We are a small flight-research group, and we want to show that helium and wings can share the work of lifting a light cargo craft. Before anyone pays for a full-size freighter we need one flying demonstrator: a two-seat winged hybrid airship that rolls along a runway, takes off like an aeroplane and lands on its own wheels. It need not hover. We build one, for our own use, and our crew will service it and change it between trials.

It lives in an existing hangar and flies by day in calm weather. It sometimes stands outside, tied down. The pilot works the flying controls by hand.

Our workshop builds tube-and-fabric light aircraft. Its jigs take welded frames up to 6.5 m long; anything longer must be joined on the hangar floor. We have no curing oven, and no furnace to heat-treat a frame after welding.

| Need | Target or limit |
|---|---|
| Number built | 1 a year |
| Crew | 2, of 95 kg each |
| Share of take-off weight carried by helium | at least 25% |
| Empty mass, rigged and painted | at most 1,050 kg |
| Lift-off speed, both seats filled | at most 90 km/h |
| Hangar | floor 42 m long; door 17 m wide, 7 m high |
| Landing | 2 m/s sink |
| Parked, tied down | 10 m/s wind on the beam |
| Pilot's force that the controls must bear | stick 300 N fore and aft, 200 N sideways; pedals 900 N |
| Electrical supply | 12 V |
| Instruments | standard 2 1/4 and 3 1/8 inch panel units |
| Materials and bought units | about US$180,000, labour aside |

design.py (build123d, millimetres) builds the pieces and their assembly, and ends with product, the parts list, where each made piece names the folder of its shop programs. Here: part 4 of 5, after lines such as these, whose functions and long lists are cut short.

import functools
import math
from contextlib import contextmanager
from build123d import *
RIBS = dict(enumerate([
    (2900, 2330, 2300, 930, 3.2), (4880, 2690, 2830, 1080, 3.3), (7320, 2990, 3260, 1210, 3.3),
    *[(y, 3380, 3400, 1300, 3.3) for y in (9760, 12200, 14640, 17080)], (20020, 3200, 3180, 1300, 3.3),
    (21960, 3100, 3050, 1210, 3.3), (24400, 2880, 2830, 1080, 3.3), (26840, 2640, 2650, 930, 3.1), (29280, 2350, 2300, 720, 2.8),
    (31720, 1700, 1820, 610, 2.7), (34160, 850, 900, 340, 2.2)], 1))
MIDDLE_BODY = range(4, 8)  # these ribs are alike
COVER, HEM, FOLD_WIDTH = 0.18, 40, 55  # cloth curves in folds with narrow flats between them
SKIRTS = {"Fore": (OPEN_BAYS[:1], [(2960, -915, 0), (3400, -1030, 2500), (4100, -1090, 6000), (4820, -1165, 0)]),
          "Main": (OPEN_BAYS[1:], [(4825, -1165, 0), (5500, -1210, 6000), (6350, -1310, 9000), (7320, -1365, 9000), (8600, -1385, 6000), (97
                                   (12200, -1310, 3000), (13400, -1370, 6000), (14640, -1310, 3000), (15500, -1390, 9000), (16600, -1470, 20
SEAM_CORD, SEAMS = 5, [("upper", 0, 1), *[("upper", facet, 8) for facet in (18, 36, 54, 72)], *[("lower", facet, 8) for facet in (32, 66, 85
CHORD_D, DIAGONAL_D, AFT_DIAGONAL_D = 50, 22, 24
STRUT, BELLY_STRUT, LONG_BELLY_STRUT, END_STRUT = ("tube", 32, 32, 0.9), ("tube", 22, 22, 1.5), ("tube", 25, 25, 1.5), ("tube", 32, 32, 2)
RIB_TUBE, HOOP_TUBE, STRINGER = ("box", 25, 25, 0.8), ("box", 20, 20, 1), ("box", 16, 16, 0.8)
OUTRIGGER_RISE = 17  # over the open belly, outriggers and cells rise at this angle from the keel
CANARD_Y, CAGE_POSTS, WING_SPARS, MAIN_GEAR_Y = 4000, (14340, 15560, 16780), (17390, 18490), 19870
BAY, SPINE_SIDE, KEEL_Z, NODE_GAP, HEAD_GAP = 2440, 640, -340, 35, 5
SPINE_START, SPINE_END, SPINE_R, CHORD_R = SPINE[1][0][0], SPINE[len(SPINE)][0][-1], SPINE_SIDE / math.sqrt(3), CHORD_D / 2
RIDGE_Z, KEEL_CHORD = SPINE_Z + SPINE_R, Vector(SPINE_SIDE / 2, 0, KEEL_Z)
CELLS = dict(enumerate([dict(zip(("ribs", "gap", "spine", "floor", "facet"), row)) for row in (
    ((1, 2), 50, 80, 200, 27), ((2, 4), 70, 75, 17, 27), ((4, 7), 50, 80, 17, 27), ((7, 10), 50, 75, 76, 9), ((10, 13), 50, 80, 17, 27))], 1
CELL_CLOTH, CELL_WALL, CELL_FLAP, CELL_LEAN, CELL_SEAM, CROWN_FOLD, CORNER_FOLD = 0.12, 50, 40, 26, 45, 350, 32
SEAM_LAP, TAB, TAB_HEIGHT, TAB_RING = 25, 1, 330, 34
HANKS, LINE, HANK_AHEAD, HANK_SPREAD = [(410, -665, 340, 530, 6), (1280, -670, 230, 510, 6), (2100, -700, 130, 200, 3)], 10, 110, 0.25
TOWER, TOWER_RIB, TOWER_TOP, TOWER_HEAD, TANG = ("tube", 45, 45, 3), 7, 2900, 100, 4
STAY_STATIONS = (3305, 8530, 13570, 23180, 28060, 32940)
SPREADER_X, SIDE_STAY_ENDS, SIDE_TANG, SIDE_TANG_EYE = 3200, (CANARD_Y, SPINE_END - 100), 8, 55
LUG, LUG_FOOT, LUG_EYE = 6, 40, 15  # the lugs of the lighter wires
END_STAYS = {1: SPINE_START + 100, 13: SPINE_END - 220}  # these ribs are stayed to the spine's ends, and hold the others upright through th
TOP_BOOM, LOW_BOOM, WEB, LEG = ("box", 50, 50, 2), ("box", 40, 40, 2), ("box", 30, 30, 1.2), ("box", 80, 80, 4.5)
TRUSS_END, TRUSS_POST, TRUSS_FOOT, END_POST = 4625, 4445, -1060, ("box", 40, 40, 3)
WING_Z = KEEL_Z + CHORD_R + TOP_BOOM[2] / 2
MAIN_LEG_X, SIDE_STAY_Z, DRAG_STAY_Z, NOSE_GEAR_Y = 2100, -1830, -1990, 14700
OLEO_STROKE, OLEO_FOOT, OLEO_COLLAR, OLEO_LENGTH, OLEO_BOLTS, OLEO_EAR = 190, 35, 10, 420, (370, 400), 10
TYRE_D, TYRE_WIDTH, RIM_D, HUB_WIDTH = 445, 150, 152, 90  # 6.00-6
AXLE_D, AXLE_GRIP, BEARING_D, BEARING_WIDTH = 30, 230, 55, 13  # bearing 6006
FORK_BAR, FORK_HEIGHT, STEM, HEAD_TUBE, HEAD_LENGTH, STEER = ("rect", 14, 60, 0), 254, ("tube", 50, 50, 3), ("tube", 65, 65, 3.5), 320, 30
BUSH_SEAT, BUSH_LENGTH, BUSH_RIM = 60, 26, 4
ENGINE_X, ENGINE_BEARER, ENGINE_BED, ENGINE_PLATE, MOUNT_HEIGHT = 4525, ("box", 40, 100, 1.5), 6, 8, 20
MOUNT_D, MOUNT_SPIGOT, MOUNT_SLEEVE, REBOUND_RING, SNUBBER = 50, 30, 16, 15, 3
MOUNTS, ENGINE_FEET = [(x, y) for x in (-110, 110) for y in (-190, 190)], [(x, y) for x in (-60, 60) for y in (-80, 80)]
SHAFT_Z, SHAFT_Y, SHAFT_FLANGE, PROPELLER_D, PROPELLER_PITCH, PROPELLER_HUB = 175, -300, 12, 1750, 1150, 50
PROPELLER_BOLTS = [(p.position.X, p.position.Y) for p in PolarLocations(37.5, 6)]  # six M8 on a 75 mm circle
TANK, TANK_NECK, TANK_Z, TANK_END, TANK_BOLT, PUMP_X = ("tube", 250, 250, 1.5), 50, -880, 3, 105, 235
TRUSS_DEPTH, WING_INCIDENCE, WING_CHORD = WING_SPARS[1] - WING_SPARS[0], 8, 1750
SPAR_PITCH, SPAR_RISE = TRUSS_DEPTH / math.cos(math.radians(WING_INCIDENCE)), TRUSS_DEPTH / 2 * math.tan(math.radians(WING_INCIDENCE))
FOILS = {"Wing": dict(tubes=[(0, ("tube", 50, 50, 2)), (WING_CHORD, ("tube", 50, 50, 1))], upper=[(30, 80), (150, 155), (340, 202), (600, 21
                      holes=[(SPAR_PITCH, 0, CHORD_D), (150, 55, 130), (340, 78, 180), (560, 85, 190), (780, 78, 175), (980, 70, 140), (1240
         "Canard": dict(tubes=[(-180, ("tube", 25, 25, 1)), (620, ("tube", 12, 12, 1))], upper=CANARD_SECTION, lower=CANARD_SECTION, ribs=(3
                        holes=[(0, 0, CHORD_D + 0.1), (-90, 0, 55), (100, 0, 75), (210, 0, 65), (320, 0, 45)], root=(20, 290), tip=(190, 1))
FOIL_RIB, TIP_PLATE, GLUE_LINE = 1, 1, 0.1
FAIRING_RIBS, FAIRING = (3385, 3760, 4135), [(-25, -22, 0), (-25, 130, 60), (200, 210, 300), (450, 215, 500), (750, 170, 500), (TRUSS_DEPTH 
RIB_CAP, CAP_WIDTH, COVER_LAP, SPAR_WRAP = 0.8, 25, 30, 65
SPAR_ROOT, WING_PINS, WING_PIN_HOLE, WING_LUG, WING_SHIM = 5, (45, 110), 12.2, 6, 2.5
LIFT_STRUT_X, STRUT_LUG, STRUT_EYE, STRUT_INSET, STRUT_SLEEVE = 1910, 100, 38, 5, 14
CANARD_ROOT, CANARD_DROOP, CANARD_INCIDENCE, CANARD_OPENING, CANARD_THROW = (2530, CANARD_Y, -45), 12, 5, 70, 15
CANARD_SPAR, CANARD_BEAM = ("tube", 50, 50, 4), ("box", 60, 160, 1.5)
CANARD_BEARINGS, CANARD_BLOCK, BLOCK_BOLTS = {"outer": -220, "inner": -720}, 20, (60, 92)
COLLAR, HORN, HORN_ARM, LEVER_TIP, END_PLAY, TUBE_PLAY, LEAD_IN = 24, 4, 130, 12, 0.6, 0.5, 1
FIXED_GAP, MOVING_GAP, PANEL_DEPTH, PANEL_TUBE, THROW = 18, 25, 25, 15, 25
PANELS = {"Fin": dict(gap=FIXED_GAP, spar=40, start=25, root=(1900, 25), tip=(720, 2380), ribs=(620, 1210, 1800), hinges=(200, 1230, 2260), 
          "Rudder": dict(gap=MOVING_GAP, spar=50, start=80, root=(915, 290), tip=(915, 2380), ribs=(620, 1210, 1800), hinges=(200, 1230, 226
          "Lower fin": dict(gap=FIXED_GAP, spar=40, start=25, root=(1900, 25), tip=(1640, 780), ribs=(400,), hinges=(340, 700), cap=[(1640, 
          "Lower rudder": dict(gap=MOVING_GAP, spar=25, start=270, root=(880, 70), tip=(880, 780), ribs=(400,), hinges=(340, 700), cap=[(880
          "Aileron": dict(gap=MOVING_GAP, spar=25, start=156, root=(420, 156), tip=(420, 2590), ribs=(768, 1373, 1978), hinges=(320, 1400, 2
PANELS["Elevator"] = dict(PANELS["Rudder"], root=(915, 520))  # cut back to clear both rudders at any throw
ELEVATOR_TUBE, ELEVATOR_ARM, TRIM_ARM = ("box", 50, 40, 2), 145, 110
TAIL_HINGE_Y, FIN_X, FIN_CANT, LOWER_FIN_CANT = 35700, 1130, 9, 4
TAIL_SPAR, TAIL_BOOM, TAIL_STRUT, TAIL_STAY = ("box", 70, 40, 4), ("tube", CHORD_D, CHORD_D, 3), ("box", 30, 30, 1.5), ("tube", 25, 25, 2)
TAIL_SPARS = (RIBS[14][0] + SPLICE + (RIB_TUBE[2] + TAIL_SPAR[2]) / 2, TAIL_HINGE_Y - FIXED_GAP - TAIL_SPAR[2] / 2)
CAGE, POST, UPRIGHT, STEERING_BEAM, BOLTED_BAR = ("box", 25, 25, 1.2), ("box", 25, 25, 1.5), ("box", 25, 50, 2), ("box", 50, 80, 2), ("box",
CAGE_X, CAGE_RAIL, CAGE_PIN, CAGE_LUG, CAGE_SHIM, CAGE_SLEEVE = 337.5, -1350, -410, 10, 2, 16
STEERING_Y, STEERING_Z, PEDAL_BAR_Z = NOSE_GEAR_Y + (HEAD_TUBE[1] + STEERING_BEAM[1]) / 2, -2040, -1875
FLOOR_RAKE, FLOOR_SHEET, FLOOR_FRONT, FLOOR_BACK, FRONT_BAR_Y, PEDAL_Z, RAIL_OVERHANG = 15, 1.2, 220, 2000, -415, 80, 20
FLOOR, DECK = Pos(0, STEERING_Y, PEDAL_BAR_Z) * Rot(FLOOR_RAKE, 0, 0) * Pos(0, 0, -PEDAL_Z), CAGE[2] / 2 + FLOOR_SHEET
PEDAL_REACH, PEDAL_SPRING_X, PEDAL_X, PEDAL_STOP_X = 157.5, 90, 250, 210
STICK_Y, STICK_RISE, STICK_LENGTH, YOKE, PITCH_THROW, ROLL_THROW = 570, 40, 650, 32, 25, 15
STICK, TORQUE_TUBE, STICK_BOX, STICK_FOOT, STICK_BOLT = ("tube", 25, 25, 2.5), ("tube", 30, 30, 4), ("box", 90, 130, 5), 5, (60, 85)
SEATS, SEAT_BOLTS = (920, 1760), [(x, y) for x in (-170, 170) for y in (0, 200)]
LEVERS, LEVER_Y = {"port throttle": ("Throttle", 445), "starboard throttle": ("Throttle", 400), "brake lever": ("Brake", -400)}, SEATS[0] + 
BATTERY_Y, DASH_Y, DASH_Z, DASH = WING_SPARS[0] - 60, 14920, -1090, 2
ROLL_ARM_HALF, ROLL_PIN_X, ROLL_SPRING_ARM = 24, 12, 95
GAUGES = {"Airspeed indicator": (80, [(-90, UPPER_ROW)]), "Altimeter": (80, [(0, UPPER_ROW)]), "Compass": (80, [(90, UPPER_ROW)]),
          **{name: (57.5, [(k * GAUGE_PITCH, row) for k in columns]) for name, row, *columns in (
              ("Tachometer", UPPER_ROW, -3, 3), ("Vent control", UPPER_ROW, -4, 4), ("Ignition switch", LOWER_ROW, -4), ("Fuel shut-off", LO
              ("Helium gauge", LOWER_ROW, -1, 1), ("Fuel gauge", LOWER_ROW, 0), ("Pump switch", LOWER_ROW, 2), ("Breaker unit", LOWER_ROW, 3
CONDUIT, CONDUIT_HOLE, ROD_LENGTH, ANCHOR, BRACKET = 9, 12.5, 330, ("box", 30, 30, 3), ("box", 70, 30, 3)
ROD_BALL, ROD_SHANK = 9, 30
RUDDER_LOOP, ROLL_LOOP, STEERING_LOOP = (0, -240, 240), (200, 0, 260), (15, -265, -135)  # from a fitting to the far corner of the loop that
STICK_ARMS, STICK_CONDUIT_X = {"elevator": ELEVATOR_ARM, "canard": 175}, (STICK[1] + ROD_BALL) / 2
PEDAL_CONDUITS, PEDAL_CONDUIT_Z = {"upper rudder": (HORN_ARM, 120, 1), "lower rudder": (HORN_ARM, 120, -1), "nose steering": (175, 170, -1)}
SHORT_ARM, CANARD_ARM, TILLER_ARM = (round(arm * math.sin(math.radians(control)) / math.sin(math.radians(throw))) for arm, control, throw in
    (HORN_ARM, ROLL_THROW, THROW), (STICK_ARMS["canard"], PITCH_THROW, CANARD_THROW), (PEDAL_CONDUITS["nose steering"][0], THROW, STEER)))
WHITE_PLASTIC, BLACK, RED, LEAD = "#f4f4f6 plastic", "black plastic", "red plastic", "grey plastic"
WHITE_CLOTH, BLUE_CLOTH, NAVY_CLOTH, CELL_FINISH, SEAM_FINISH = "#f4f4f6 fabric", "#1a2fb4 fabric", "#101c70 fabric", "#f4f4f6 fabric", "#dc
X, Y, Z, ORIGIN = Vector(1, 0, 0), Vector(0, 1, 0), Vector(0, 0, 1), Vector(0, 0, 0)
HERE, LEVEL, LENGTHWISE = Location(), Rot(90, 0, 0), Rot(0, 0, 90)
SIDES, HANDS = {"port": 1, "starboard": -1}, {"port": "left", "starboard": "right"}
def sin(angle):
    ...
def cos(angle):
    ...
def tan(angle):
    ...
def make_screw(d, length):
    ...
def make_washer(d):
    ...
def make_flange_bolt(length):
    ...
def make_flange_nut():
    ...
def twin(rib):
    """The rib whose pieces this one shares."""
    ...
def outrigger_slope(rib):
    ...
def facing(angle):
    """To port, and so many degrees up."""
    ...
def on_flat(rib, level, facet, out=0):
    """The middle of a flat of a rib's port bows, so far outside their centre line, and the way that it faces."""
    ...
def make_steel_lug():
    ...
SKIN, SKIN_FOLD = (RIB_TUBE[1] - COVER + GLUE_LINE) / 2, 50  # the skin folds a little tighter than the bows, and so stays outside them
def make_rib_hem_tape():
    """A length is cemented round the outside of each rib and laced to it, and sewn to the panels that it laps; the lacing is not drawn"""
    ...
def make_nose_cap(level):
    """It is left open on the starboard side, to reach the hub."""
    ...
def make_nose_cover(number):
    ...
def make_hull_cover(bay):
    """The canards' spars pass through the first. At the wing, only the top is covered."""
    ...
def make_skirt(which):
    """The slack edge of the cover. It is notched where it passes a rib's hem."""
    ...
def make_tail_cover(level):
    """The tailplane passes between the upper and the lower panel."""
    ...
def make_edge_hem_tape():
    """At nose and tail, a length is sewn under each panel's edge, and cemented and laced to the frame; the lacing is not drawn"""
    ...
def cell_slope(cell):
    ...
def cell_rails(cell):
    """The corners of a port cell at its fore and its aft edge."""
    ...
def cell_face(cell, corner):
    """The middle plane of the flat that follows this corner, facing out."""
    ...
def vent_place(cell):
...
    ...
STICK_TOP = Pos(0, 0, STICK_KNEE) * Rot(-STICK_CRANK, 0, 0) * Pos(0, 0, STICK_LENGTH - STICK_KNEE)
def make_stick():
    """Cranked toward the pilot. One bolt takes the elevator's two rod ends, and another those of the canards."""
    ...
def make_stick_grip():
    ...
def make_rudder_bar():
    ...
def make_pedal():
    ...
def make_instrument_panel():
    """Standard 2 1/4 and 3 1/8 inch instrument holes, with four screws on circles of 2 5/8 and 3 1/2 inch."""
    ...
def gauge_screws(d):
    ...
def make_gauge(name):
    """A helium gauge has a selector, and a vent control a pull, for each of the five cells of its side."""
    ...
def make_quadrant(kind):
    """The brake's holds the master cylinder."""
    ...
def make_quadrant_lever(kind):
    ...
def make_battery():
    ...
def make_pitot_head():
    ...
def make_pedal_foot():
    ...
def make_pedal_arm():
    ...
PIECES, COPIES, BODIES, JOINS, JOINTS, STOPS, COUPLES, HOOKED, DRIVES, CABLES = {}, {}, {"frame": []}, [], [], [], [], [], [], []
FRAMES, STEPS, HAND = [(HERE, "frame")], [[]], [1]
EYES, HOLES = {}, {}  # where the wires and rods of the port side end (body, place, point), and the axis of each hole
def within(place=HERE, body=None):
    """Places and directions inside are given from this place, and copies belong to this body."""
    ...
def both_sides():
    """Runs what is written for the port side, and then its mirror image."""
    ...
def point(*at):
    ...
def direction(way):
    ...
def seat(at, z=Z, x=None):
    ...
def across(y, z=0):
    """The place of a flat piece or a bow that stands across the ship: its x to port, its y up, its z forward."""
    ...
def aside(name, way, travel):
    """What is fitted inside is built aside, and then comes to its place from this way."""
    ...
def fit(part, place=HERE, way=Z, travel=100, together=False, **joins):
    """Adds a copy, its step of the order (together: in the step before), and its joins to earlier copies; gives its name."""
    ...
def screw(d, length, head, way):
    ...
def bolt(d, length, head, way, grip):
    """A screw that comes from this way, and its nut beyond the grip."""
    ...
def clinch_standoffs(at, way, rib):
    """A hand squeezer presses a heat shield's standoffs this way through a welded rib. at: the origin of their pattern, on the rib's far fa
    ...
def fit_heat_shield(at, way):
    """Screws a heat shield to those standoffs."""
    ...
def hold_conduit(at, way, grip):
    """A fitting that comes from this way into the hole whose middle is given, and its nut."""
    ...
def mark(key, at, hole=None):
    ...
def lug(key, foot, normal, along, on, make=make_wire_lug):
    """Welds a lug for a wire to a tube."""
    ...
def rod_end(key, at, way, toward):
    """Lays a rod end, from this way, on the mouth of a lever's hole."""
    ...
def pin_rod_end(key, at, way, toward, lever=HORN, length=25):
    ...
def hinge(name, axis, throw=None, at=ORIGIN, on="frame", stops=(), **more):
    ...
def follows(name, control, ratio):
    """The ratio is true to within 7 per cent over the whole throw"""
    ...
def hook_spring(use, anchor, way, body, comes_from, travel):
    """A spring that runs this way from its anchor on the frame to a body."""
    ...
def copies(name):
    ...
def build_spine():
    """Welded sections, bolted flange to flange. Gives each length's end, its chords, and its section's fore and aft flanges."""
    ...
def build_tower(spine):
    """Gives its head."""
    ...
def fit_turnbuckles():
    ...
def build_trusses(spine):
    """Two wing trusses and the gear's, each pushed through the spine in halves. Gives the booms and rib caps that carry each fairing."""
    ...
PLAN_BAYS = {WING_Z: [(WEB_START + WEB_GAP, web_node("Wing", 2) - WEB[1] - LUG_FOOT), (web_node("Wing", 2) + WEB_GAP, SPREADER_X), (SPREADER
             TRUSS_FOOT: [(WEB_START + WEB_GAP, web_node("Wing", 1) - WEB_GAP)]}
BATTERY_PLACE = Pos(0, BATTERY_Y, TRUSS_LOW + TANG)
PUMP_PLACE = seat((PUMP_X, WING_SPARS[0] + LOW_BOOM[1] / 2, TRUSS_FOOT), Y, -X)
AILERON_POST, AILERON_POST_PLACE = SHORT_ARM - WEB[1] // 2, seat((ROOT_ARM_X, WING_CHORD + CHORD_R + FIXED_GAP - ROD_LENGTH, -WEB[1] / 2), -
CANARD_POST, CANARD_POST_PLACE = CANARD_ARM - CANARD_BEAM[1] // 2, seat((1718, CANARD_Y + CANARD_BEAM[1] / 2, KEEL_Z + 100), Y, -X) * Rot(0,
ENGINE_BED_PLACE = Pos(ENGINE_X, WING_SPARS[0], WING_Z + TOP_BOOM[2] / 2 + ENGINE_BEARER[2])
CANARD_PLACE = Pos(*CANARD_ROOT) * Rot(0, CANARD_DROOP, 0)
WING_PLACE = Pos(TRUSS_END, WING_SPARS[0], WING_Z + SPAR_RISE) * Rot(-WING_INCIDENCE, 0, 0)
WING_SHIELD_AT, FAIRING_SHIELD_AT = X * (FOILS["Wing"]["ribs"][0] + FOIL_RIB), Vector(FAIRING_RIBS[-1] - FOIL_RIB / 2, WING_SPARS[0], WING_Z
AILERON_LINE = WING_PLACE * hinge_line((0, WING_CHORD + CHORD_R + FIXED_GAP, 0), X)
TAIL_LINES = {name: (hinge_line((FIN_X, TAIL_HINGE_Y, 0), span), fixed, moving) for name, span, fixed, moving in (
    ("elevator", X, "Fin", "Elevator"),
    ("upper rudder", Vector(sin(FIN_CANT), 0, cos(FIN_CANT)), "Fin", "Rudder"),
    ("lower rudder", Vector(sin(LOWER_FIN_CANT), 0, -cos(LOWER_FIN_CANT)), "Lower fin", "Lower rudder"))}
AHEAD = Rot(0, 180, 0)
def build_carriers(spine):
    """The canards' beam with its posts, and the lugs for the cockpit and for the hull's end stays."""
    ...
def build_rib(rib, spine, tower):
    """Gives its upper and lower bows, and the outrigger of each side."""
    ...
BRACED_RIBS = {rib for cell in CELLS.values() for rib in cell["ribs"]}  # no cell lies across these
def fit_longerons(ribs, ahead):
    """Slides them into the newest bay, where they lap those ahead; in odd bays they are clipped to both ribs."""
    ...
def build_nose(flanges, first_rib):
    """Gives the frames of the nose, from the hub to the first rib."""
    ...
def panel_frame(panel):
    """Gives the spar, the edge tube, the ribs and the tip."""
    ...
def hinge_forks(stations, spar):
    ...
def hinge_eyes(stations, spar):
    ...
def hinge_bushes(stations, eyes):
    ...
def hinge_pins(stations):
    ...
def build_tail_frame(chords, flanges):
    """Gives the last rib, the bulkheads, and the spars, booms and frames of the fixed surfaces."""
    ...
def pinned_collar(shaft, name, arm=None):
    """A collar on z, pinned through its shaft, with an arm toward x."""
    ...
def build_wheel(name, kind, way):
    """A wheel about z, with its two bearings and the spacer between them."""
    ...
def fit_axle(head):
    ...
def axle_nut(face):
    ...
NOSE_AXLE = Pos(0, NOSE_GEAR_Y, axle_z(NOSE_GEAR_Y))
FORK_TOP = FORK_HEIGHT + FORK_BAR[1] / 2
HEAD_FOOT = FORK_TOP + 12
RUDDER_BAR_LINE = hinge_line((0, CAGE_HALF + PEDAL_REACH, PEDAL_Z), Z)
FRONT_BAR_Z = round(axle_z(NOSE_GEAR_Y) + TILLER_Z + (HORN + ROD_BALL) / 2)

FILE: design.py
STICK_PLACE = Pos(0, STICK_Y, DECK + STICK_RISE)
PITCH_CONDUITS = {use: (STICK_CONDUIT_X, STICK_Y + PITCH_ARM_END - BRACKET[2] / 2, DECK + STICK_RISE + arm) for use, arm in STICK_ARMS.items()}
ROLL_CONDUIT = (CAGE_X, ROLL_ARM_Y + (HORN + ROD_BALL) / 2, DECK + STICK_RISE + HORN_ARM)
YAW_CONDUITS = {use: (x, FRONT_BAR_Y, PEDAL_Z + up * PEDAL_CONDUIT_Z) for use, (_, x, up) in PEDAL_CONDUITS.items()}
STEERING_CONDUIT, ELEVATOR_CONDUIT = (STEERING_CONDUIT_X, CAGE_POSTS[0], FRONT_BAR_Z), (STICK_CONDUIT_X, TRIM_SPRING_Y - BRACKET[2] / 2, ELEVATOR_ARM)
PITOT_PLACE = seat((-50, CAGE_POSTS[0] - CAGE_HALF, FRONT_BAR_Z), -Y, X)
DASH_PLACE = seat((0, DASH_Y + CAGE_HALF, DASH_Z), Y, -X)


def build_cage():
    """The welded steel frame of the cockpit. Gives the head tube, the pedal stops, and the tubes under the cloth of each side."""
    front, middle, rear = CAGE_POSTS
    under_floor = [FLOOR_FRONT, *[STICK_Y + y for _, y in STICK_BOLTS[:2]], *[at + y for at in SEATS for _, y in SEAT_BOLTS[:2]]]
    bars = [("seat", FLOOR * Pos(0, FRONT_BAR_Y, 0), "fore"), *[("seat", FLOOR * Pos(0, y, 0), "aft") for y in under_floor], ("seat", Pos(0, DASH_Y, DASH_Z) * LEVEL, "dash"),
            ("seat", Pos(0, front, CAGE_RAIL), front), ("pedal", Pos(0, front, FRONT_BAR_Z), front), ("pedal", FLOOR * Pos(0, 0, PEDAL_Z), "steering"), (None, Pos(0, STEERING_Y, STEERING_Z), "steering")]
    wedges = {}
    for side in both_sides():
        with aside(f"{side} side of the cockpit", X, 100):
            tubes = {"steering": fit(make_steering_brace())}
            for which in ("fore", "aft"):
                tubes[which] = fit(make_floor_rail(which), way=X, weld=tubes["steering"])
            for number, y in enumerate(CAGE_POSTS, 1):
                tubes[y] = fit(make_cockpit_post(number), weld=tubes["fore" if y == front else "aft"])
                fit(make_crush_sleeve(), seat((CAGE_X + CAGE_HALF, y, CAGE_PIN), -X), X, 40, weld=tubes[y])
            sills = [fit(make_cockpit_rail(), Pos(0, on[0], CAGE_RAIL), X, weld=[tubes[key] for key in on]) for on in ((front, "steering", middle), (middle, rear))]
            fit(make_nose_brace(), way=X, weld=[tubes["fore"], sills[0]])
            tubes["dash"] = fit(make_dash_post(), weld=sills[0])
            fit(make_spring_post(), FLOOR * Pos(0, ROLL_ARM_Y, 0), X, weld=tubes["aft"])
            for _, y, _ in LEVER_FEET:
                fit(make_lever_bearer(), FLOOR * Pos(0, LEVER_Y + y, 0), X, weld=tubes["aft"])
            for end, z in (("head", CAGE_PIN - 70), ("foot", CAGE_RAIL + 45)):
                lug((front, end), (CAGE_INSIDE, front, z), -X, Z, tubes[front], make_steel_lug)
            for y, end, way in ((front, "fore", -Y), (rear, "aft", Y)):
                lug(("cockpit", end), Vector(CAGE_X, y, CAGE_RAIL) + way * CAGE_HALF, way, Z, tubes[y], make_steel_lug)
        if side == "port":
            names = [fit(make_cockpit_bar(which) if which else make_steering_beam(), place, -X) for which, place, _ in bars]
        JOINS.extend([name, tubes[on], "weld"] for name, (_, _, on) in zip(names, bars))
        for x in sorted({x for use, (_, x, _) in PEDAL_CONDUITS.items() if side == "port" or use != "nose steering"}):
            fit(make_pedal_post(), FLOOR * Pos(x, FRONT_BAR_Y, 0), FLOOR_UP, 30, weld=names[0])
        wedges[side] = [tubes["steering"], tubes["aft"], *sills]
    with within(FLOOR):
        stops = [fit(make_pedal_stop(), Pos(0, CAGE_HALF, PEDAL_Z), Y, weld=names[-2]) for _ in both_sides()]
    return fit(make_head_tube(), NOSE_AXLE * Pos(0, 0, HEAD_FOOT), -Y, weld=names[-1]), stops, wedges


def build_nose_gear(head_tube):
    with within(NOSE_AXLE):
        for z, way in ((HEAD_FOOT, Z), (HEAD_FOOT + HEAD_LENGTH, -Z)):
            fit(make_steering_bush(), seat((0, 0, z), way), -way, 50, press=head_tube)
        with within(body="nose steering"):
            with aside("nose fork", -Z, 300):
                fork = fit(make_nose_fork(), across(0))
                stem = fit(make_steering_stem(), Pos(0, 0, FORK_TOP), weld=fork)
                fit(make_stem_seat(), Pos(0, 0, FORK_TOP), travel=270, weld=[fork, stem])
            with within(Pos(0, 0, HEAD_FOOT + HEAD_LENGTH + BUSH_RIM + END_PLAY)):
                pinned_collar(STEM[1], "steering", make_collar_arm("Steering"))
                pin_rod_end("tiller", (TILLER_ARM, 0, COLLAR + HORN), Z, -Y)
            with within(seat(ORIGIN, X, Z)):
                build_wheel("nose wheel", "Nose", -X)
                for end in (Z, -Z):
                    fit(make_axle_spacer((AXLE_GRIP - HUB_WIDTH) / 2 - FORK_BAR[1]), seat(end * HUB_WIDTH / 2, end), end)
                    STEPS[-1][-3]["steps"].append(STEPS[-1].pop())
                fit_axle(-AXLE_GRIP / 2)
                axle_nut(AXLE_GRIP / 2)
        hinge("nose steering", Z, STEER, (0, 0, HEAD_FOOT + HEAD_LENGTH / 2))
    hold_conduit(STEERING_CONDUIT, Y, CAGE[1])
    follows("nose steering", "rudder bar", -STEER / THROW)


def build_rudder_bar(stops):
    with within(RUDDER_BAR_LINE):
        with aside("rudder bar", X, 100):
            foot = fit(make_pedal_foot(), seat((-PEDAL_REACH, 0, 0), X, Z))
            hinge_forks([0], fit(make_pedal_arm(), way=X, weld=foot))
            with within(body="rudder bar"), aside("pedals", X, 60):
                bar = fit(make_rudder_bar())
                for z in (-PEDAL_X, PEDAL_X):
                    fit(make_pedal(), seat((MOVING_GAP + WEB[1], 0, z), X, -Z), X, weld=bar)
                hinge_bushes([0], hinge_eyes([0], bar))
                x, half = MOVING_GAP + WEB[1] / 2, WEB[2] / 2
                for _ in both_sides():
                    rod_end(("pedal", "lower rudder"), (x, -half, HORN_ARM), -Y, -X)
                    pin_rod_end(("pedal", "upper rudder"), (x, half, HORN_ARM), Y, -X, WEB[2] + ROD_BALL, 60)
                pin_rod_end(("pedal", "nose steering"), (x, -half, PEDAL_CONDUITS["nose steering"][0]), -Y, -X, WEB[2], 60)
            hinge_pins([0])
        for z in (-50, 50):
            bolt(6, 40, (WING_LUG - PEDAL_REACH, 0, z), X, CAGE[1] + WING_LUG)
        for z in (-PEDAL_SPRING_X, PEDAL_SPRING_X):
            hook_spring("Pedal", (-PEDAL_REACH, 0, z), X, "rudder bar", Y, 50)
        hinge("rudder bar", Y, THROW, stops=[[bar, stop] for stop in stops])
    for side in both_sides():
        for use, at in YAW_CONDUITS.items():
            if side == "port" or use != "nose steering":
                hold_conduit(at, Y, CAGE[1])


def build_stick():
    with within(STICK_PLACE):
        with aside("control column", Z, 550):
            foot = fit(make_stick_foot(), Pos(0, 0, -STICK_RISE))
            box = fit(make_stick_box(), Pos(0, 0, STICK_FOOT - STICK_RISE), weld=foot)
            fit(make_pitch_bracket(), way=-Y, weld=fit(make_pitch_arm(), way=-Y, weld=box))
            for way in (-Y, Y):
                fit(make_stick_bush(), seat(way * STICK_BOX[2] / 2, -way), way, 20)
            with within(body="stick pitch"), aside("stick", Z, 130):
                stick = fit(make_stick(), seat(ORIGIN, X, Y), weld=fit(make_stick_yoke(), seat((0, -15, YOKE), Y, X)))
                fit(make_stick_grip(), STICK_TOP, STICK_TOP.z_axis.direction, 120, press=stick)
            with within(body="stick roll"):
                fit(make_torque_tube(), way=Y, travel=220)
                for way, name, arm in ((-Y, "thrust", None), (Y, "aileron", make_aileron_arm())):
                    with within(seat(way * (STICK_PIN - COLLAR / 2), way, Z)):
                        pinned_collar(TORQUE_TUBE[1], name, arm)
                for _ in both_sides():
                    pin_rod_end(("stick", "aileron"), (ROLL_PIN_X, ROLL_ARM_Y - STICK_Y + HORN / 2, HORN_ARM), Y, X)
            with within(body="stick pitch"):
                bolt(8, 50, (20, 0, 0), X, 40)
                for use, arm in STICK_ARMS.items():
                    rod_end(("stick", use), (-STICK[1] / 2, 0, arm), -X, -Y)
                    pin_rod_end(("stick", use), (STICK[1] / 2, 0, arm), X, -Y, STICK[1] + ROD_BALL, 60)
        hinge("stick roll", Y, ROLL_THROW, stops=[[stick, box]] * 2)
        hinge("stick pitch", X, PITCH_THROW, on="stick roll", stops=[[stick, box]] * 2)
        for x, y in STICK_BOLTS:
            bolt(6, 40, (x, y, STICK_FOOT - STICK_RISE), Z, STICK_FOOT + FLOOR_SHEET + CAGE[2])
    for _ in both_sides():
        hook_spring("Stick", (CAGE_INSIDE, ROLL_ARM_Y, DECK + STICK_RISE + ROLL_SPRING_ARM), -X, "stick roll", Y, 50)
        hold_conduit(ROLL_CONDUIT, -X, UPRIGHT[1])
        for at in PITCH_CONDUITS.values():
            hold_conduit(at, Y, BRACKET[2])


def build_dash():
    with within(DASH_PLACE):
        with aside("instrument panel", Z, 100):
            fit(make_instrument_panel())
            for name, (d, places) in GAUGES.items():
                for x, y in places:
                    fit(make_gauge(name), Pos(x, y, 0), -Z, 40)
                    for k, (u, v, _) in enumerate(gauge_screws(d)):
                        fit(make_screw(4, 10), Pos(x + u, y + v, DASH), Z, 15, k > 0)
        for x, _ in SEAT_BOLTS[::2]:
            bolt(6, 40, (x, 0, DASH), Z, DASH + CAGE[1])


def build_cockpit():
    with aside("cockpit", -Z, 1000):
        head_tube, stops, wedges = build_cage()
        build_nose_gear(head_tube)
        for side in both_sides():
            fit(make_cockpit_side(), seat((CAGE_X + CAGE_HALF + GLUE_LINE, 0, 0), X, Y), X, 150, glue=wedges[side])
        with within(FLOOR):
            fit(make_cockpit_floor(), Pos(0, 0, CAGE_HALF), Y, 2000)
            build_rudder_bar(stops)
            build_stick()
            for name, (kind, x) in LEVERS.items():
                with within(Pos(x, LEVER_Y, CAGE_HALF)):
                    quadrant = fit(make_quadrant(kind))
                    with within(body=name):
                        lever = fit(make_quadrant_lever(kind), together=True)
                    for foot in LEVER_FEET:
                        screw(6, 40, Z * -CAGE[2] + foot, -Z)
                    hinge(name, X, 30, (0, 0, 45), holds_by=[quadrant, lever])
            for at in SEATS:
                fit(make_seat(), Pos(0, at, DECK), Z, 600)
                for x, y in SEAT_BOLTS:
                    bolt(6, 40, (x, at + y, DECK + 3), Z, 3 + FLOOR_SHEET + CAGE[2])
        with within(PITOT_PLACE):
            fit(make_pitot_head())
            screw(6, 40, Z * -CAGE[1], -Z)
        build_dash()
    for _ in both_sides():
        for y in CAGE_POSTS:
            fit(make_washer(10), seat((CAGE_INSIDE, y, CAGE_PIN), -X), Y, 50)
            for part, x, way in ((make_flange_bolt(50), CAGE_X + CAGE_HALF, X), (make_flange_nut(), CAGE_INSIDE - CAGE_SHIM - CAGE_LUG, -X)):
                fit(part, seat((x, y, CAGE_PIN), way), way, 55)

def build_tank():
    fore, aft = TANK_FACES
    with aside("tank", -Z, 450):
        shell = fit(make_tank_shell(), across(aft - TANK_END, TANK_Z))
        for y, way in ((fore + TANK_END, -Y), (aft, Y)):
            fit(make_tank_end(), across(y, TANK_Z), way, weld=shell)
        mouths = [seat(Vector(0, (fore + aft) / 2, TANK_Z) + way * (TANK[1] / 2 - 5), way, X) for way in (Z, -Z)]
        necks = [fit(make_tank_neck(), mouth, way, weld=shell) for mouth, way in zip(mouths, (Z, -Z))]
        fit(make_fuel_cock(), mouths[1] * Pos(0, 0, 45), -Z, weld=necks[1])
        with within(mouths[1] * Pos(0, 0, 45) * seat(SENDER_PORT, Y)):
            fit(make_fuel_sender())
            mark("fuel sender", Z * 45)
        fit(make_filler_cap(), mouths[0] * Pos(0, 0, 45), press=necks[0])
    for _ in both_sides():
        for y, way in ((fore - TANG, -Y), (aft + TANG, Y)):
            bolt(8, 25, (TANK_BOLT, y, TANK_HANGER), way, TANG + TANK_END)
        with within(PUMP_PLACE):
            fit(make_fuel_pump(), Pos(0, 0, TANG))
            for foot in PUMP_FEET:
                screw(6, 12, foot, -Z)
    with within(BATTERY_PLACE):
        fit(make_battery(), way=-Y)
        for foot in BATTERY_FEET:
            screw(6, 12, Z * -TANG + foot, -Z)


OLEO_PLACE = Pos(MAIN_LEG_X, MAIN_GEAR_Y, axle_z(MAIN_GEAR_Y))
MAIN_AXLE = OLEO_PLACE * seat((LEG[1] / 2, 0, 0), X, -Y)


def build_main_wheel(side):
    """The strut's gas keeps it at full length under the ship's weight at rest."""
    name = f"{side} oleo"
    with within(OLEO_PLACE):
        pair = [fit(make_oleo_cylinder(), way=-Z, travel=OLEO_LENGTH + 10)]
        with within(body=name):
            pair.append(fit(make_oleo_piston(), together=True))
        for z in OLEO_BOLTS:
            bolt(10, 100, (0, LEG[2] / 2, LEG_FOOT + z), Y, LEG[2])
        JOINTS.append({"name": name, "type": "slide", "on": "frame", "moves": name, "at": point(0, 0, LEG_FOOT), "axis": direction(Z), "range": [0, OLEO_STROKE], "holds_by": pair})
        STOPS.extend({"joint": name, "at": at, "between": pair} for at in (0, OLEO_STROKE))
    with within(MAIN_AXLE, name):
        fit_axle(-LEG[1])
        fit(make_axle_spacer(WHEEL_OFFSET - HUB_WIDTH / 2), travel=200)
        with within(Pos(0, 0, WHEEL_OFFSET)):
            build_wheel(f"{side} wheel", "Main", Z)
        fit(make_axle_spacer(END_SPACER), Pos(0, 0, WHEEL_OFFSET + HUB_WIDTH / 2))
        axle_nut(AXLE_GRIP - LEG[1])
        fit(make_brake_caliper(), way=X, travel=200)
        for at in CALIPER_BOLTS:
            screw(10, 30, Z * -OLEO_EAR + at, -Z)


# Cloth

def load_tabs(cell, body, outriggers):
    """A tab on the flank and one beside the spine, for each outrigger that lies under the cell's floor."""
    first, last = CELLS[cell]["ribs"]
    for corner, loop in ((-1, "round"), (-3, "round" if cell_slope(cell) else "oval")):
        middle = cell_face(cell, corner).offset((CELL_CLOTH + TAB) / 2)
        out = middle.z_dir
        up = (Z - out * out.Z).normalized()
        for rib in range(first, last + 1):
            if outrigger_slope(rib) == cell_slope(cell):
                along = up.cross(out) * math.copysign(1, out.X) * (-1 if rib == last else 1)
                at = middle.intersect(Axis(KEEL_CHORD + Y * RIBS[rib][0], facing(cell_slope(cell))))
                fit(make_load_tab(loop), seat(at, along.cross(up), along) * Pos(0, 0, -TAB / 2), -up, 350, glue=[body, outriggers[rib - 1]])


def build_cells(ribs):
    """Their seams are taped and heat-sealed; "opened" stands for folded cells that are carried in, looped to the outriggers and filled"""
    with aside("gas cells", "opened", 0):
        bodies = {(cell, side): fit(make_cell_body(cell, side)) for cell in CELLS for side in SIDES}
        tape = fit(make_cell_tape(), way="wound", glue=bodies.values())
        for side in both_sides():
            for cell, c in CELLS.items():
                alike = all(rib in MIDDLE_BODY for rib in c["ribs"])
                for end, rail, way in zip(("fore", "fore" if alike else "aft"), cell_rails(cell), (-1, 1)):
                    fit(make_cell_end(cell, end), across(rail[0].Y + way * (1.5 * CELL_CLOTH + GLUE_LINE) + CELL_CLOTH / 2), Y * way, CELL_FLAP, glue=tape)
            for cell in CELLS:
                load_tabs(cell, bodies[cell, side], [rib[side] for rib in ribs])
    for side in both_sides():
        for cell in CELLS:
            fit(make_vent_valve(), seat(vent_place(cell) - X * CELL_CLOTH / 2, X), -X, 15, glue=bodies[cell, side])
            with within(valve_place(cell)):
                fit(make_gas_valve(), Pos(0, 0, -CELL_CLOTH / 2), -Z, glue=bodies[cell, side])


def cover_hull(hub, hoops, ribs, bulkheads):
    """A "wound" panel is draped once round the frame; its keel seam is laced, and is opened to reach the valves"""
    def bows(frames):
        return [bow for frame in frames for bow in frame["upper"] + frame["lower"]]

    hems, caps = fit(make_edge_hem_tape(), way="wound", glue=[*bows([*hoops, ribs[0], ribs[-1]]), *bulkheads.values()]), []
    for level in ("upper", "lower"):
        caps.append(fit(make_nose_cap(level), way="wound", glue=hub, sew=[hems, *caps]))
    for number in range(1, len(hoops) + 1):
        fit(make_nose_cover(number), way="wound", sew=hems)
    rib_hems, panels = fit(make_rib_hem_tape(), way="wound", glue=bows(ribs)), {}
    for bay in range(1, len(RIBS)):
        like = twin(bay) if bay + 1 in MIDDLE_BODY else bay
        panels[bay] = fit(make_hull_cover(like), Pos(0, (bay - like) * BAY, 0), "wound", sew=rib_hems)
    for _ in both_sides():
        for which, (bays, _) in SKIRTS.items():
            fit(make_skirt(which), way=-Z, sew=[panels[bay] for bay in bays])
    for level, way in (("upper", Z), ("lower", -Z)):
        fit(make_tail_cover(level), way=way, travel=3600, sew=hems)


def cover_panel(panel, members):
    p = PANELS[panel]
    for way in (Z, -Z):
        layer = Pos(way * (PANEL_DEPTH + COVER) / 2 - Z * COVER / 2)
        skin = fit(make_panel_cover(panel), layer, way, 40, glue=members[:2 + len(panel_ribs(panel))])
        if p["cap"]:
            fit(make_rib_tape(kin(panel)), layer * Pos(way * COVER), way, 40, glue=skin)
            fit(make_tip_cover(kin(panel)), layer * Pos(0, p["tip"][1], 0), way, 40, sew=skin, glue=[members[0], members[-1]])


# Control surfaces, wings and engines

def hang_surface(name, panel, arm):
    """A rudder or an aileron: built and covered aside, then pinned into its forks."""
    stations = PANELS[panel]["hinges"]
    with within(body=name), aside(name, X, 100):
        members = panel_frame(panel)
        fit(make_control_horn(), seat((0, PANELS[panel]["start"], 0), -Y, X), -Y, weld=members[0])
        hinge_bushes(stations, hinge_eyes(stations, members[0]))
        cover_panel(panel, members)
        pin_rod_end(name, (0, PANELS[panel]["start"], arm), Y, -X)
    hinge_pins(stations)
    hinge(name, Y, THROW, (0, stations[0], 0))


def build_tail(spars, booms, surfaces):
    for side in both_sides():
        for ahead, way in ((PANELS["Fin"]["root"][0], -Y), (FIXED_GAP, Y)):
            fit(make_tube_plug(), seat((FIN_X, TAIL_HINGE_Y - ahead, 0), way), way, press=booms[side])
        for s in (1, -1):
            fit(make_centre_cover(), Pos(0, 0, s * (TAIL_SPAR[1] + COVER) / 2 - COVER / 2), Z * s, 400, glue=spars)
        for name, (line, panel, _) in TAIL_LINES.items():
            with within(line * AHEAD):
                cover_panel(panel, surfaces[side, name])
    hook_spring("Trim", (0, TRIM_SPRING_Y, TRIM_ARM), Y, "elevator", Y, 450)
    line, stations, halves = TAIL_LINES["elevator"][0], PANELS["Elevator"]["hinges"], {}
    with within(line):
        with within(body="elevator"), aside("elevator", X, 100):
            horn = fit(make_elevator_horn(), seat((0, -HORN / 2 - FIN_X, 0), Y, X))
            for side in both_sides():
                tube, members = fit(make_elevator_tube(), way=Y, weld=horn), panel_frame("Elevator")
                JOINS.append([tube, members[0], "weld"])
                halves[side] = members, hinge_eyes(stations, members[0])
            for side in both_sides():
                hinge_bushes(stations, halves[side][1])
                cover_panel("Elevator", halves[side][0])
            rod_end("elevator", (0, -HORN / 2 - FIN_X, -ELEVATOR_ARM), -Y, -X)
            pin_rod_end("elevator", (0, HORN / 2 - FIN_X, -ELEVATOR_ARM), Y, -X, HORN + ROD_BALL, 40)
        for _ in both_sides():
            hinge_pins(stations)
        hinge("elevator", Y, THROW, (0, stations[0], 0))
    follows("elevator", "stick pitch", -THROW / PITCH_THROW)
    for side in both_sides():
        for name, ratio in (("upper rudder", 1), ("lower rudder", -1)):
            line, _, panel = TAIL_LINES[name]
            with within(line):
                hang_surface(f"{side} {name}", panel, -ratio * HORN_ARM)
            hold_conduit((*RUDDER_POST, RUDDER_CONDUITS[name]), Y, ANCHOR[2])
            follows(f"{side} {name}", "rudder bar", ratio)


def foil_frame(foil, spars, edges):
    """Ribs on the spars, then the other tubes, the rib caps and the tip plate. Gives those tubes, the caps and the plate."""
    ribs = [fit(make_foil_rib(foil), seat((x, 0, 0), X, Y), X, foil_span(foil) - x + 20, weld=spars) for x in FOILS[foil]["ribs"]]
    tubes = [fit(part, way=way, weld=ribs) for part, way in edges]
    root, *middle, _ = FOILS[foil]["ribs"]
    places, strips = [root + CAP_WIDTH / 2, *middle, foil_span(foil) - CAP_WIDTH / 2], (("upper", HERE, Z), ("lower" if foil == "Wing" else "upper", AHEAD, -Z))
    caps = [fit(make_rib_cap(foil, level), Pos(x, 0, 0) * turn, way, weld=rib) for x, rib in zip(places, ribs) for level, turn, way in strips]
    if foil == "Wing":
        clinch_standoffs(WING_SHIELD_AT, -X, ribs[0])
    return tubes, caps, fit(make_tip_plate(foil), seat((foil_span(foil), 0, 0), X, Y), X, weld=[spars[0], ribs[-1]])


def foil_tip(foil, cap, tip_plate):
    fit(cap, seat((foil_span(foil) + TIP_PLATE + GLUE_LINE, 0, 0), X, Y), X, glue=tip_plate)


def build_wing(side, fairing_frame):
    level = Rot(WING_INCIDENCE, 0, 0)
    fit(make_fairing(), Pos(FAIRING_RIBS[1], WING_SPARS[0], WING_Z), Z, 60, glue=fairing_frame)
    fit_heat_shield(FAIRING_SHIELD_AT, X)
    with aside(f"{side} wing", X, 200):
        with within(WING_PLACE):
            spars = [fit(make_wing_spar(), Pos(0, y, 0) * level) for y in (0, SPAR_PITCH)]
            (trailing,), caps, tip_plate = foil_frame("Wing", spars, [(make_trailing_tube(), Y)])
            arm = fit(make_root_arm(), way=-X, travel=180, weld=[spars[1], trailing])
            fit(make_conduit_post(AILERON_POST), AILERON_POST_PLACE, -Z, weld=arm)
            for spar, y, inward in zip(spars, (0, SPAR_PITCH), (1, -1)):
                fit(make_strut_lug(), Pos(0, y, 0) * level * seat((LIFT_STRUT_X, inward * STRUT_INSET - WING_LUG / 2, -CHORD_R), Y, X), -Z, weld=spar)
        with within(AILERON_LINE):
            hinge_forks(PANELS["Aileron"]["hinges"], trailing)
        with within(WING_PLACE):
            for spar, y in zip(spars, (0, SPAR_PITCH)):
                fit(make_spar_plug(), Pos(0, y, 0) * level * seat(ORIGIN, X, -Z), -X, 150, glue=spar)
            fit(make_wing_cover(HANDS[side]), way="wound", glue=[spars[0], trailing, *caps])
            foil_tip("Wing", make_wing_tip(HANDS[side]), tip_plate)
            fit_heat_shield(WING_SHIELD_AT, -X)
    for spar, station, y, way in zip(("front", "rear"), WING_SPARS, (0, SPAR_PITCH), (-Y, Y)):
        half = CHORD_R + WING_SHIM + WING_LUG
        with within(WING_PLACE * Pos(0, y, 0) * level):
            for x in WING_PINS:
                for face in (Y, -Y):
                    fit(make_washer(12), seat(X * x + face * CHORD_R, face), -Z, 60, face != Y)
                bolt(12, 90, X * x + way * half, way, 2 * half)
        with within(Pos(Y * station + way * ((WING_LUG + WEB[2]) / 2 - STRUT_INSET))):
            with aside(f"{side} {spar} lift strut", way, 100):
                tube = fit(make_lift_strut(), Pos(lift_strut_eyes(spar)[0] - lift_strut_eyes("rear")[0]))
                for at in lift_strut_eyes(spar):
                    fit(make_strut_sleeve(), seat(at + way * WEB[2] / 2, -way), way, 40, weld=tube)
            for at in lift_strut_eyes(spar):
                bolt(8, 50, at + way * WEB[2] / 2, way, WEB[2] + WING_LUG)
    with within(AILERON_LINE):
        hang_surface(f"{side} aileron", "Aileron", SHORT_ARM)
    with within(WING_PLACE * AILERON_POST_PLACE):
        hold_conduit(Z * AILERON_POST, Y, ANCHOR[2])
    follows(f"{side} aileron", "stick roll", THROW / ROLL_THROW)


def build_canard(side):
    name = f"{side} canard"
    with within(CANARD_PLACE, name):
        with aside(name, X, 900):
            spar = fit(make_canard_spar())
            with within(Rot(-CANARD_INCIDENCE, 0, 0)):
                tubes, caps, tip_plate = foil_frame("Canard", [spar], [(make_canard_edge("leading"), -Y), (make_canard_edge("trailing"), Y)])
                for x in (30, CANARD_BEARINGS["outer"] + CANARD_BLOCK + END_PLAY):
                    fit(make_canard_ring(), seat((x, 0, 0), X), -X, 850, glue=spar)
                skin = fit(make_canard_cover(HANDS[side]), way="wound", glue=tubes + caps)
                chord = Vector(sin(CANARD_RAKE), cos(CANARD_RAKE))
                fit(make_canard_root_patch(), seat((foil_root("Canard", 0), 0, 0), Z.cross(chord), chord), "threaded", sew=skin)  # pulled over the spar
                foil_tip("Canard", make_canard_tip(), tip_plate)
        with within(seat((CANARD_PIN + COLLAR / 2, 0, 0), -X, Y)):
            pinned_collar(CANARD_SPAR[1], name, make_collar_arm("Canard"))
            pin_rod_end(name, (CANARD_ARM, 0, COLLAR + HORN), Z, Y)
        hinge(name, X * HAND[0], CANARD_THROW, (CANARD_BEARINGS["outer"] + CANARD_BLOCK / 2, 0, 0))
    follows(name, "stick pitch", CANARD_THROW / PITCH_THROW)


def fit_inner_anchors():
    """The conduits' fittings that the hull's cover will hide."""
    hold_conduit(ELEVATOR_CONDUIT, Y, BRACKET[2])
    with within(CANARD_POST_PLACE):
        hold_conduit(Z * CANARD_POST, Y, ANCHOR[2])


def fit_canard_bearings():
    with within(CANARD_PLACE):
        for x in CANARD_BEARINGS.values():
            fit(make_canard_bearing(), seat((x, 0, 0), X, Y), -X)
            for z in BLOCK_BOLTS:
                bolt(6, 80, (x, 0, -z), -X, CANARD_BLOCK + LOW_BOOM[1])


ENGINE_PLACE = ENGINE_BED_PLACE * Pos(0, 0, ENGINE_BED + MOUNT_HEIGHT + ENGINE_PLATE)


def build_power_unit(side):
    name = f"{side} propeller"
    with within(ENGINE_BED_PLACE):
        for x, y in MOUNTS:
            fit(make_engine_mount(), Pos(x, y, ENGINE_BED))
            fit(make_mount_sleeve(), Pos(x, y, ENGINE_BED))
    with within(ENGINE_PLACE):
        hub = seat((0, SHAFT_Y, SHAFT_Z), -Y, Z)
        with aside(f"{side} engine", Z, 100):
            engine = fit(make_engine())
            with within(hub, name):
                shaft = fit(make_propeller_shaft(), together=True)
            fit(make_engine_plate(), Pos(0, 0, -ENGINE_PLATE), -Z)
            for x, y in ENGINE_FEET:
                screw(10, 30, (x, y, -ENGINE_PLATE), -Z)
        for x, y in MOUNTS:
            fit(make_rebound_ring(), Pos(x, y, 0), Z, 20)
            fit(make_snubber(), Pos(x, y, REBOUND_RING), Z, 20)
            bolt(10, 70, (x, y, REBOUND_RING + SNUBBER), Z, ENGINE_BED + MOUNT_STACK + SNUBBER)
        with within(hub, name):
            fit(make_propeller())
            fit(make_crush_plate(), Pos(0, 0, PROPELLER_HUB))
            for x, y in PROPELLER_BOLTS:
                bolt(8, 80, (x, y, PROPELLER_HUB + ENGINE_PLATE), Z, ENGINE_PLATE + PROPELLER_HUB + SHAFT_FLANGE)
            hinge(name, Z, at=(0, 0, -70))
    DRIVES.append({"joint": name, "by": [engine, shaft], "rated": 280, "peak": 290, "speed": 14700, "brake": False})  # 75 kW at 6500 rpm, through 2.64:1


# Stays, control cables, hoses and wiring

def cable(d, finish, *through):
    """Straight runs with rounded corners. through: points of the frame in the ship's axes, or (body, place, point)."""
    stops = [p if isinstance(p[0], str) else ("frame", HERE, p) for p in through]
    points = [point((place * Pos(*at)).position) for _, place, at in stops]
    legs = [b - a for a, b in zip(points, points[1:])]
    marks = [(stops[0][0], points[0], legs[0])]
    for (body, _, _), at, u, v in zip(stops[1:], points[1:], legs, legs[1:]):
        r = min(0.46 * u.length, 0.46 * v.length, 12 * d)
        marks += [(body, at - u.normalized() * r, u), (body, at + v.normalized() * r, v)]
    marks.append((stops[-1][0], points[-1], legs[-1]))
    CABLES.append({"d": d, "finish": finish, "through": [[body, [round(v, 1) for v in at], [round(v, 5) for v in way.normalized()]] for body, at, way in marks]})


def wire(d, one, other, over=False, finish="steel"):
    """Joins two eyes, and enters each hole from the nearer side; over: the other one is on the far side of the ship."""
    def near(key, flip, step):
        _, place, at = EYES[key]
        x, y, z = (place * Pos(at + HOLES.get(key, ORIGIN) * step)).position
        return Vector(-x if flip else x, y, z)

    ends = [(one, False), (other, over)]
    first, last = (near(*end, 0) for end in ends)
    mouths = [min((near(*end, s * (LUG + d)) for s in (1, -1)), key=lambda at: round((at - far).length, 1)) for end, far in zip(ends, (last, first)) if end[0] in HOLES]
    cable(d, finish, *map(tuple, [first, *mouths, last]))


def rig_stays():
    """The long stays are sheathed aramid rope, the others wire rope. Their eyes, and the small turnbuckles of the wires, are not drawn"""
    for name, d, stations in (("stay", 6, STAY_STATIONS), ("side stay", 9, SIDE_STAY_ENDS)):
        for station in stations:
            wire(d, (name, station, "eye"), (name, station, "screw"), finish=WHITE_PLASTIC)
    for rib in list(RIBS)[:-1]:
        wire(2.4, (rib, "keel"), (rib, "under"))
        if rib == TOWER_RIB:
            wire(4.8, "tower", (rib, "over"))
        if rib in BRACED_RIBS:
            wire(2.4, (rib, "crown"), (rib, "over"))
    for rib in END_STAYS:
        for head, foot in (("crown", "ridge"), ("shoulder", "ridge"), ("over", "keel chord")):
            wire(2.4, (rib, head), (rib, foot))
    for z, bays in PLAN_BAYS.items():
        for bay in bays:
            for x0, x1 in (bay, bay[::-1]):
                wire(4.8, (x0, WING_SPARS[0], z), (x1, WING_SPARS[1], z))
    for y in (*WING_SPARS, MAIN_GEAR_Y, CAGE_POSTS[0]):
        wire(4 if y in CAGE_POSTS else 4.8, (y, "foot"), (y, "head"), over=True)
    for end in ("fore", "aft"):
        wire(4, ("cockpit", end), ("cockpit stay", end), over=end == "aft")
    for fin, up in (("upper rudder", 1), ("lower rudder", -1)):
        wire(3.2, (fin, "rear", up), ("tail spar", up))
        for which in ("front", "rear"):
            wire(3.2, (fin, which, -up), ("elevator", which, up))
            if HAND[0] > 0:
                wire(3.2, (fin, which, up), (fin, which, up), over=True)


def pipe_seams():
    """A cord is sewn into each lengthwise seam; the panels are cut in one across these seams"""
    for level, facet, first in SEAMS:
        flats_at = [on_flat(rib, level, facet, SKIN + SEAM_CORD * 0.7)[0] for rib in range(first, len(RIBS) + 1)]
        cable(SEAM_CORD, SEAM_FINISH, *[tuple(at + Y * s * RIB_TUBE[2] / 2) for at in flats_at for s in (-1, 1)][1:-1])


def on_floor(*points):
    return [tuple((FLOOR * Pos(at)).position) for at in points]


def along_floor(lane):
    """Along the floor's edge to the back of the cockpit, and up behind its last post."""
    x, z = CAGE_INSIDE - 8 - 8 * (lane % 2), DECK + 4 + 6 * (lane // 2)
    start, corner = on_floor((x, STICK_Y - 150, z), (x, FLOOR_BACK + 140, z))
    return [start, corner, (*corner[:2], -900)]


def along_spine(lane, ahead, to):
    """Up the cockpit's front post, in through the spine's underside, and on over its diagonals."""
    x, z, post = 40 + 25 * lane, KEEL_Z + (AFT_DIAGONAL_D + CONDUIT) / 2 + 1, (CAGE_INSIDE - 15 - 12 * lane, CAGE_POSTS[0] - ahead)
    entry = CAGE_POSTS[0] + (640 if to > CAGE_POSTS[0] else -800)
    return [(*post, CAGE_RAIL + 120), (*post, KEEL_Z - 360), (x, entry, z), (x, to, z)]


def along_truss(lane, ahead=40):
    """Out along the front truss, and up past its top boom."""
    x, y, z = FAIRING_RIBS[-1] + 30 + 12 * lane, WING_SPARS[0] - ahead, WING_Z - 110 - 14 * lane
    return [(560, y, z), (x, y, z), (x, y, WING_Z + 110)]


def anchor(at, way, key, place=HERE):
    """The straight end of a conduit in its fitting, and its rod, which leaves this way for a rod end."""
    return [*[("frame", place, Vector(at) + way * s) for s in (-200, 40, 70)], EYES[key]]


def from_lever(name, lane):
    """Aft from a lever; a line for the far side crosses behind the rear seat."""
    x, (_, corner, top) = LEVERS[name][1] * HAND[0], along_floor(lane)
    beside = math.copysign(CAGE_X + 18 + 7 * lane, x)
    return [*on_floor((x, LEVER_Y + 55, DECK + 30), (x, LEVER_Y + 250, DECK + 30), (beside, LEVER_Y + 450, 0)), (beside, *corner[1:]), *[corner] * (x < 0), top]


def from_stick(use):
    return anchor(PITCH_CONDUITS[use], Y, ("stick", use), FLOOR)[::-1]


def from_pedal(use):
    return anchor(YAW_CONDUITS[use], Y, ("pedal", use), FLOOR)[::-1]

def run_controls(side):
    """PTFE-lined push-pull cables, bent to no less than 100 mm and tied to each tube that they pass; the ties are not drawn"""
    cable(CONDUIT, BLACK, *from_stick("elevator"), *along_spine(0, -45, SPINE_END + 100), (70, TAIL_SPARS[0], 220), *anchor(ELEVATOR_CONDUIT, Y, "elevator"))
    cable(CONDUIT, BLACK, *from_stick("canard"), *along_spine(1, -45, CANARD_Y + 850), (120, CANARD_Y + 550, -500), *anchor(Z * CANARD_POST, Y, f"{side} canard", CANARD_POST_PLACE))
    for lane, (name, up) in enumerate((("upper rudder", 1), ("lower rudder", -1)), 2):
        x, y, _, _ = TAIL_CABLE_SLOT
        cable(CONDUIT, BLACK, *from_pedal(name), *on_floor(Vector(YAW_CONDUITS[name]) + RUDDER_LOOP),
              *along_spine(lane, 45, SPINE_END + 100), (300 + 20 * lane, TAIL_SPARS[0], -70), (450, y - 300, 5 * up), (x + 30, y, 5 * up),
              *anchor((*RUDDER_POST, RUDDER_CONDUITS[name]), Y, f"{side} {name}"))
    x, z = CAGE_X + 30, WING_Z - 160
    cable(CONDUIT, BLACK, *anchor(ROLL_CONDUIT, -X, ("stick", "aileron"), FLOOR)[::-1], *on_floor(Vector(ROLL_CONDUIT) + ROLL_LOOP),
          (x, CAGE_POSTS[1], CAGE_RAIL + 350), (x, CAGE_POSTS[1], z), (x, WING_SPARS[0] - 190, z),
          (web_node("Wing", 1), WING_SPARS[0] + 60, z), (TRUSS_POST - 170, WING_SPARS[0] + 60, z), *anchor(Z * AILERON_POST, Y, f"{side} aileron", WING_PLACE * AILERON_POST_PLACE))
    cable(6, BLACK, *from_lever("brake lever", 0)[:-1], (420, CAGE_POSTS[2] + 130, -1200), (700, WING_SPARS[0], TRUSS_BOTTOM - 10), (700, MAIN_GEAR_Y - 250, TRUSS_BOTTOM - 10),
          (web_node("Gear", 1), MAIN_GEAR_Y - 30, TRUSS_BOTTOM - 20), (LEG_FACE - 150, MAIN_GEAR_Y - 30, SIDE_STAY_Z + 110), ("frame", MAIN_AXLE, (60, -260, -250)),
          *[(f"{side} oleo", MAIN_AXLE, at) for at in ((260, -30, -150), (230, 0, 8), (CALIPER_BOLTS[0][0] + 14, 0, 8))])


def behind_dash(name, copy=0, depth=70, aside_by=0):
    x, y = GAUGES[name][1][copy]
    return ("frame", DASH_PLACE, (x * HAND[0] + aside_by, y, -depth))


def from_dash(name, lane, copy=0):
    """Forward from a panel unit, down the cockpit's side and aft."""
    run = along_floor(lane)
    return [behind_dash(name, copy), behind_dash(name, copy, 150), (run[0][0], DASH_Y - 130, CAGE_RAIL - 100), *run]


def terminal(pole):
    """Up from the battery's positive or negative terminal."""
    return [("frame", BATTERY_PLACE, (70 * pole * HAND[0], 0, z)) for z in (182, 300 + 12 * pole)]


def run_engine_lines(side):
    def on_engine(*points):
        return [("frame", ENGINE_PLACE, at) for at in points]

    cable(5, BLACK, *from_lever(f"{side} throttle", 1), *along_truss(1), *on_engine((-290, -CYLINDER_Y, CARBURETTOR_Z), (-26, -CYLINDER_Y, CARBURETTOR_Z)))
    cock, pump = (40, sum(WING_SPARS) / 2, TANK_Z - TANK[1] / 2 - 70), lambda x, y=60: ("frame", PUMP_PLACE, (x, y, TANG + 28))
    cable(10, "black rubber", cock, (140, cock[1], cock[2]), pump(130), pump(50))
    cable(10, "black rubber", pump(-50), pump(-130), pump(-130, 250), *along_truss(2, -45), *on_engine((-290, CYLINDER_Y, CARBURETTOR_Z), (-26, CYLINDER_Y, CARBURETTOR_Z)))
    behind = [(-290, 170, -20), (-270, 190, 190), (-100, 270, 200)]
    for lane, (pole, colour) in enumerate(((1, RED), (-1, BLACK)), 2):
        cable(10, colour, *terminal(pole), *along_truss(lane), *on_engine(*behind, (16 * pole - 30, ENGINE_BACK, 150)))
    cable(4, RED, *from_dash("Pump switch", 2), pump(-15, 220), pump(-15, 88))
    cable(4, BLACK, *terminal(-1), pump(15, 300), pump(15, 88))
    for lane, name, copy in ((3, "Ignition switch", 0), (4, "Tachometer", HAND[0] < 0)):
        cable(5, LEAD, *from_dash(name, lane, copy), *along_truss(lane + 1), *on_engine(*behind, (20 * lane - 45, ENGINE_BACK, 160)))


def run_gas_lines():
    """From each cell: a hose to the helium gauge, under the outriggers, and a vent cable, inside the spine."""
    far = HAND[0] < 0
    for cell in CELLS:
        valve, z, lane, port = valve_place(cell), KEEL_Z - 85, 388 + 5 * cell, 8 * (3 - cell)
        cable(4, "clear", *[("frame", valve, Z * -s) for s in (70, 130)], (lane, valve.position.Y, z), (lane, DASH_Y - 200, z), *[behind_dash("Helium gauge", far, depth, port) for depth in (210, 70)])
        vent, x = vent_place(cell), CELL_WALL - 20 + 2 * cell
        z = RIDGE_Z - x * math.sqrt(3) - AFT_DIAGONAL_D - 6
        cable(4, BLACK, (x, vent.Y, vent.Z - 50), (x, vent.Y, z), (x, DASH_Y - 140, z), (SPINE_SIDE / 2 - 110, DASH_Y - 40, KEEL_Z), *[behind_dash("Vent control", far, depth, port) for depth in (180, 70)])


def run_cockpit_lines():
    past_rib = (CAGE_X, BATTERY_Y - 150, -800)
    for pole, colour, lane in ((1, RED, 5), (-1, BLACK, 6)):
        cable(4, colour, *from_dash("Breaker unit", lane), past_rib, *terminal(pole)[::-1])
    cable(4, LEAD, *from_dash("Master switch", 7), past_rib, *[("frame", BATTERY_PLACE, (0, 0, z)) for z in (280, 170)])
    for k, name in enumerate(("Radio", "Pump switch", "Pump switch", "Ignition switch", "Fuel gauge")):
        cable(4, LEAD, *[behind_dash(unit, 0, depth, 8 * k - 16) for unit, depth in (("Breaker unit", 70), ("Breaker unit", 105 + 5 * k), (name, 105 + 5 * k), (name, 70))])
    y, z = sum(WING_SPARS) / 2, TANK_Z - TANK[1] / 2 - 95
    under = [(CAGE_X + 30, CAGE_POSTS[2] + 110, z), (CAGE_X, WING_SPARS[0], z), (0, y - 250, z)]
    cable(5, BLACK, *from_dash("Fuel shut-off", 8)[:-1], *under, (0, y - 30, z))
    cable(4, LEAD, *from_dash("Fuel gauge", 9)[:-1], *[(x, y, z + 8) for x, y, z in under], EYES["fuel sender"])
    for z, name in ((15, "Airspeed indicator"), (35, "Airspeed indicator"), (35, "Altimeter")):
        cable(6, "clear", ("frame", PITOT_PLACE, (0, 10, z)), ("frame", PITOT_PLACE, (0, 60 + z, z)), behind_dash(name, 0, 140), behind_dash(name))
    cable(CONDUIT, BLACK, *from_pedal("nose steering"), tuple(Vector(STEERING_CONDUIT) + STEERING_LOOP), *anchor(STEERING_CONDUIT, Y, "tiller"))


def hang_coils():
    """The handling lines hang in hanks from the second rib's port outrigger."""
    y = RIBS[2][0]
    for x, top, width, height, turns in HANKS:
        hook, loops = KEEL_Z + (x - KEEL_CHORD.X) * tan(OUTRIGGER_RISE) - STRUT[1] / 2, []
        for a in range(0, 360 * turns + 1, 40):
            size = 1 - HANK_SPREAD * a / (360 * turns)
            loops.append((x + size * width / 2 * sin(a) * (1 - cos(a) / 4), y - HANK_AHEAD + LINE * a / 360, top - size * height * (1 - cos(a)) / 2))
        cable(LINE, "dark grey fabric", (x, y, hook), (x, y - HANK_AHEAD, top + 3 * LINE), *loops[1:])


def build_ship():
    spine = build_spine()
    tower = build_tower(spine)
    fairings = build_trusses(spine)
    build_carriers(spine)
    ribs, longerons = [build_rib(1, spine, tower)], []
    for rib in list(RIBS)[1:-1]:
        ribs.append(build_rib(rib, spine, tower))
        longerons = fit_longerons(ribs, longerons)
    hub, hoops = build_nose(spine[0][2][0], ribs[0])
    last_rib, bulkheads, tail = build_tail_frame(spine[-1][1], spine[-1][2][1])
    fit_longerons([*ribs, last_rib], longerons)
    build_cockpit()
    build_tank()
    for side in both_sides():
        fit_turnbuckles()
        build_main_wheel(side)
        fit_canard_bearings()
        fit_inner_anchors()
    build_cells(ribs)
    cover_hull(hub, hoops, [*ribs, last_rib], bulkheads)
    build_tail(*tail)
    for side in both_sides():
        build_canard(side)
        build_wing(side, fairings[side])
        build_power_unit(side)
        rig_stays()
        pipe_seams()
        run_controls(side)
        run_engine_lines(side)
        run_gas_lines()
    run_cockpit_lines()
    hang_coils()


if __name__ == "__main__":
    build_ship()
    assembly = Compound(children=[
        *copies("Spine chord 1378x1.2"),  # Spine chord 1378x1.2
        *copies("Spine diagonal 1390x1"),  # Spine diagonal 1390x1
        *copies("Spine tie"),  # Spine tie
        *copies("Spine chord 2858x1.2"),  # Spine chord 2858x1.2
        *copies("Spine diagonal 1480x1.5"),  # Spine diagonal 1480x1.5
        *copies("Spine flange"),  # Spine flange
        *copies("Spine chord 2428x1.5"),  # Spine chord 2428x1.5
        *copies("Spine diagonal 1220x1"),  # Spine diagonal 1220x1
        *copies("Spine chord 2428x2.5"),  # Spine chord 2428x2.5
        *copies("Flange bolt M10x40"),  # Flange bolt M10x40
        *copies("Flange nut"),  # Flange nut
        *copies("Spine chord 2428x2"),  # Spine chord 2428x2
        *copies("Spine chord 2428x3"),  # Spine chord 2428x3
        *copies("Spine chord 3358x2.5"),  # Spine chord 3358x2.5
        *copies("Spine diagonal 1540x1.5"),  # Spine diagonal 1540x1.5
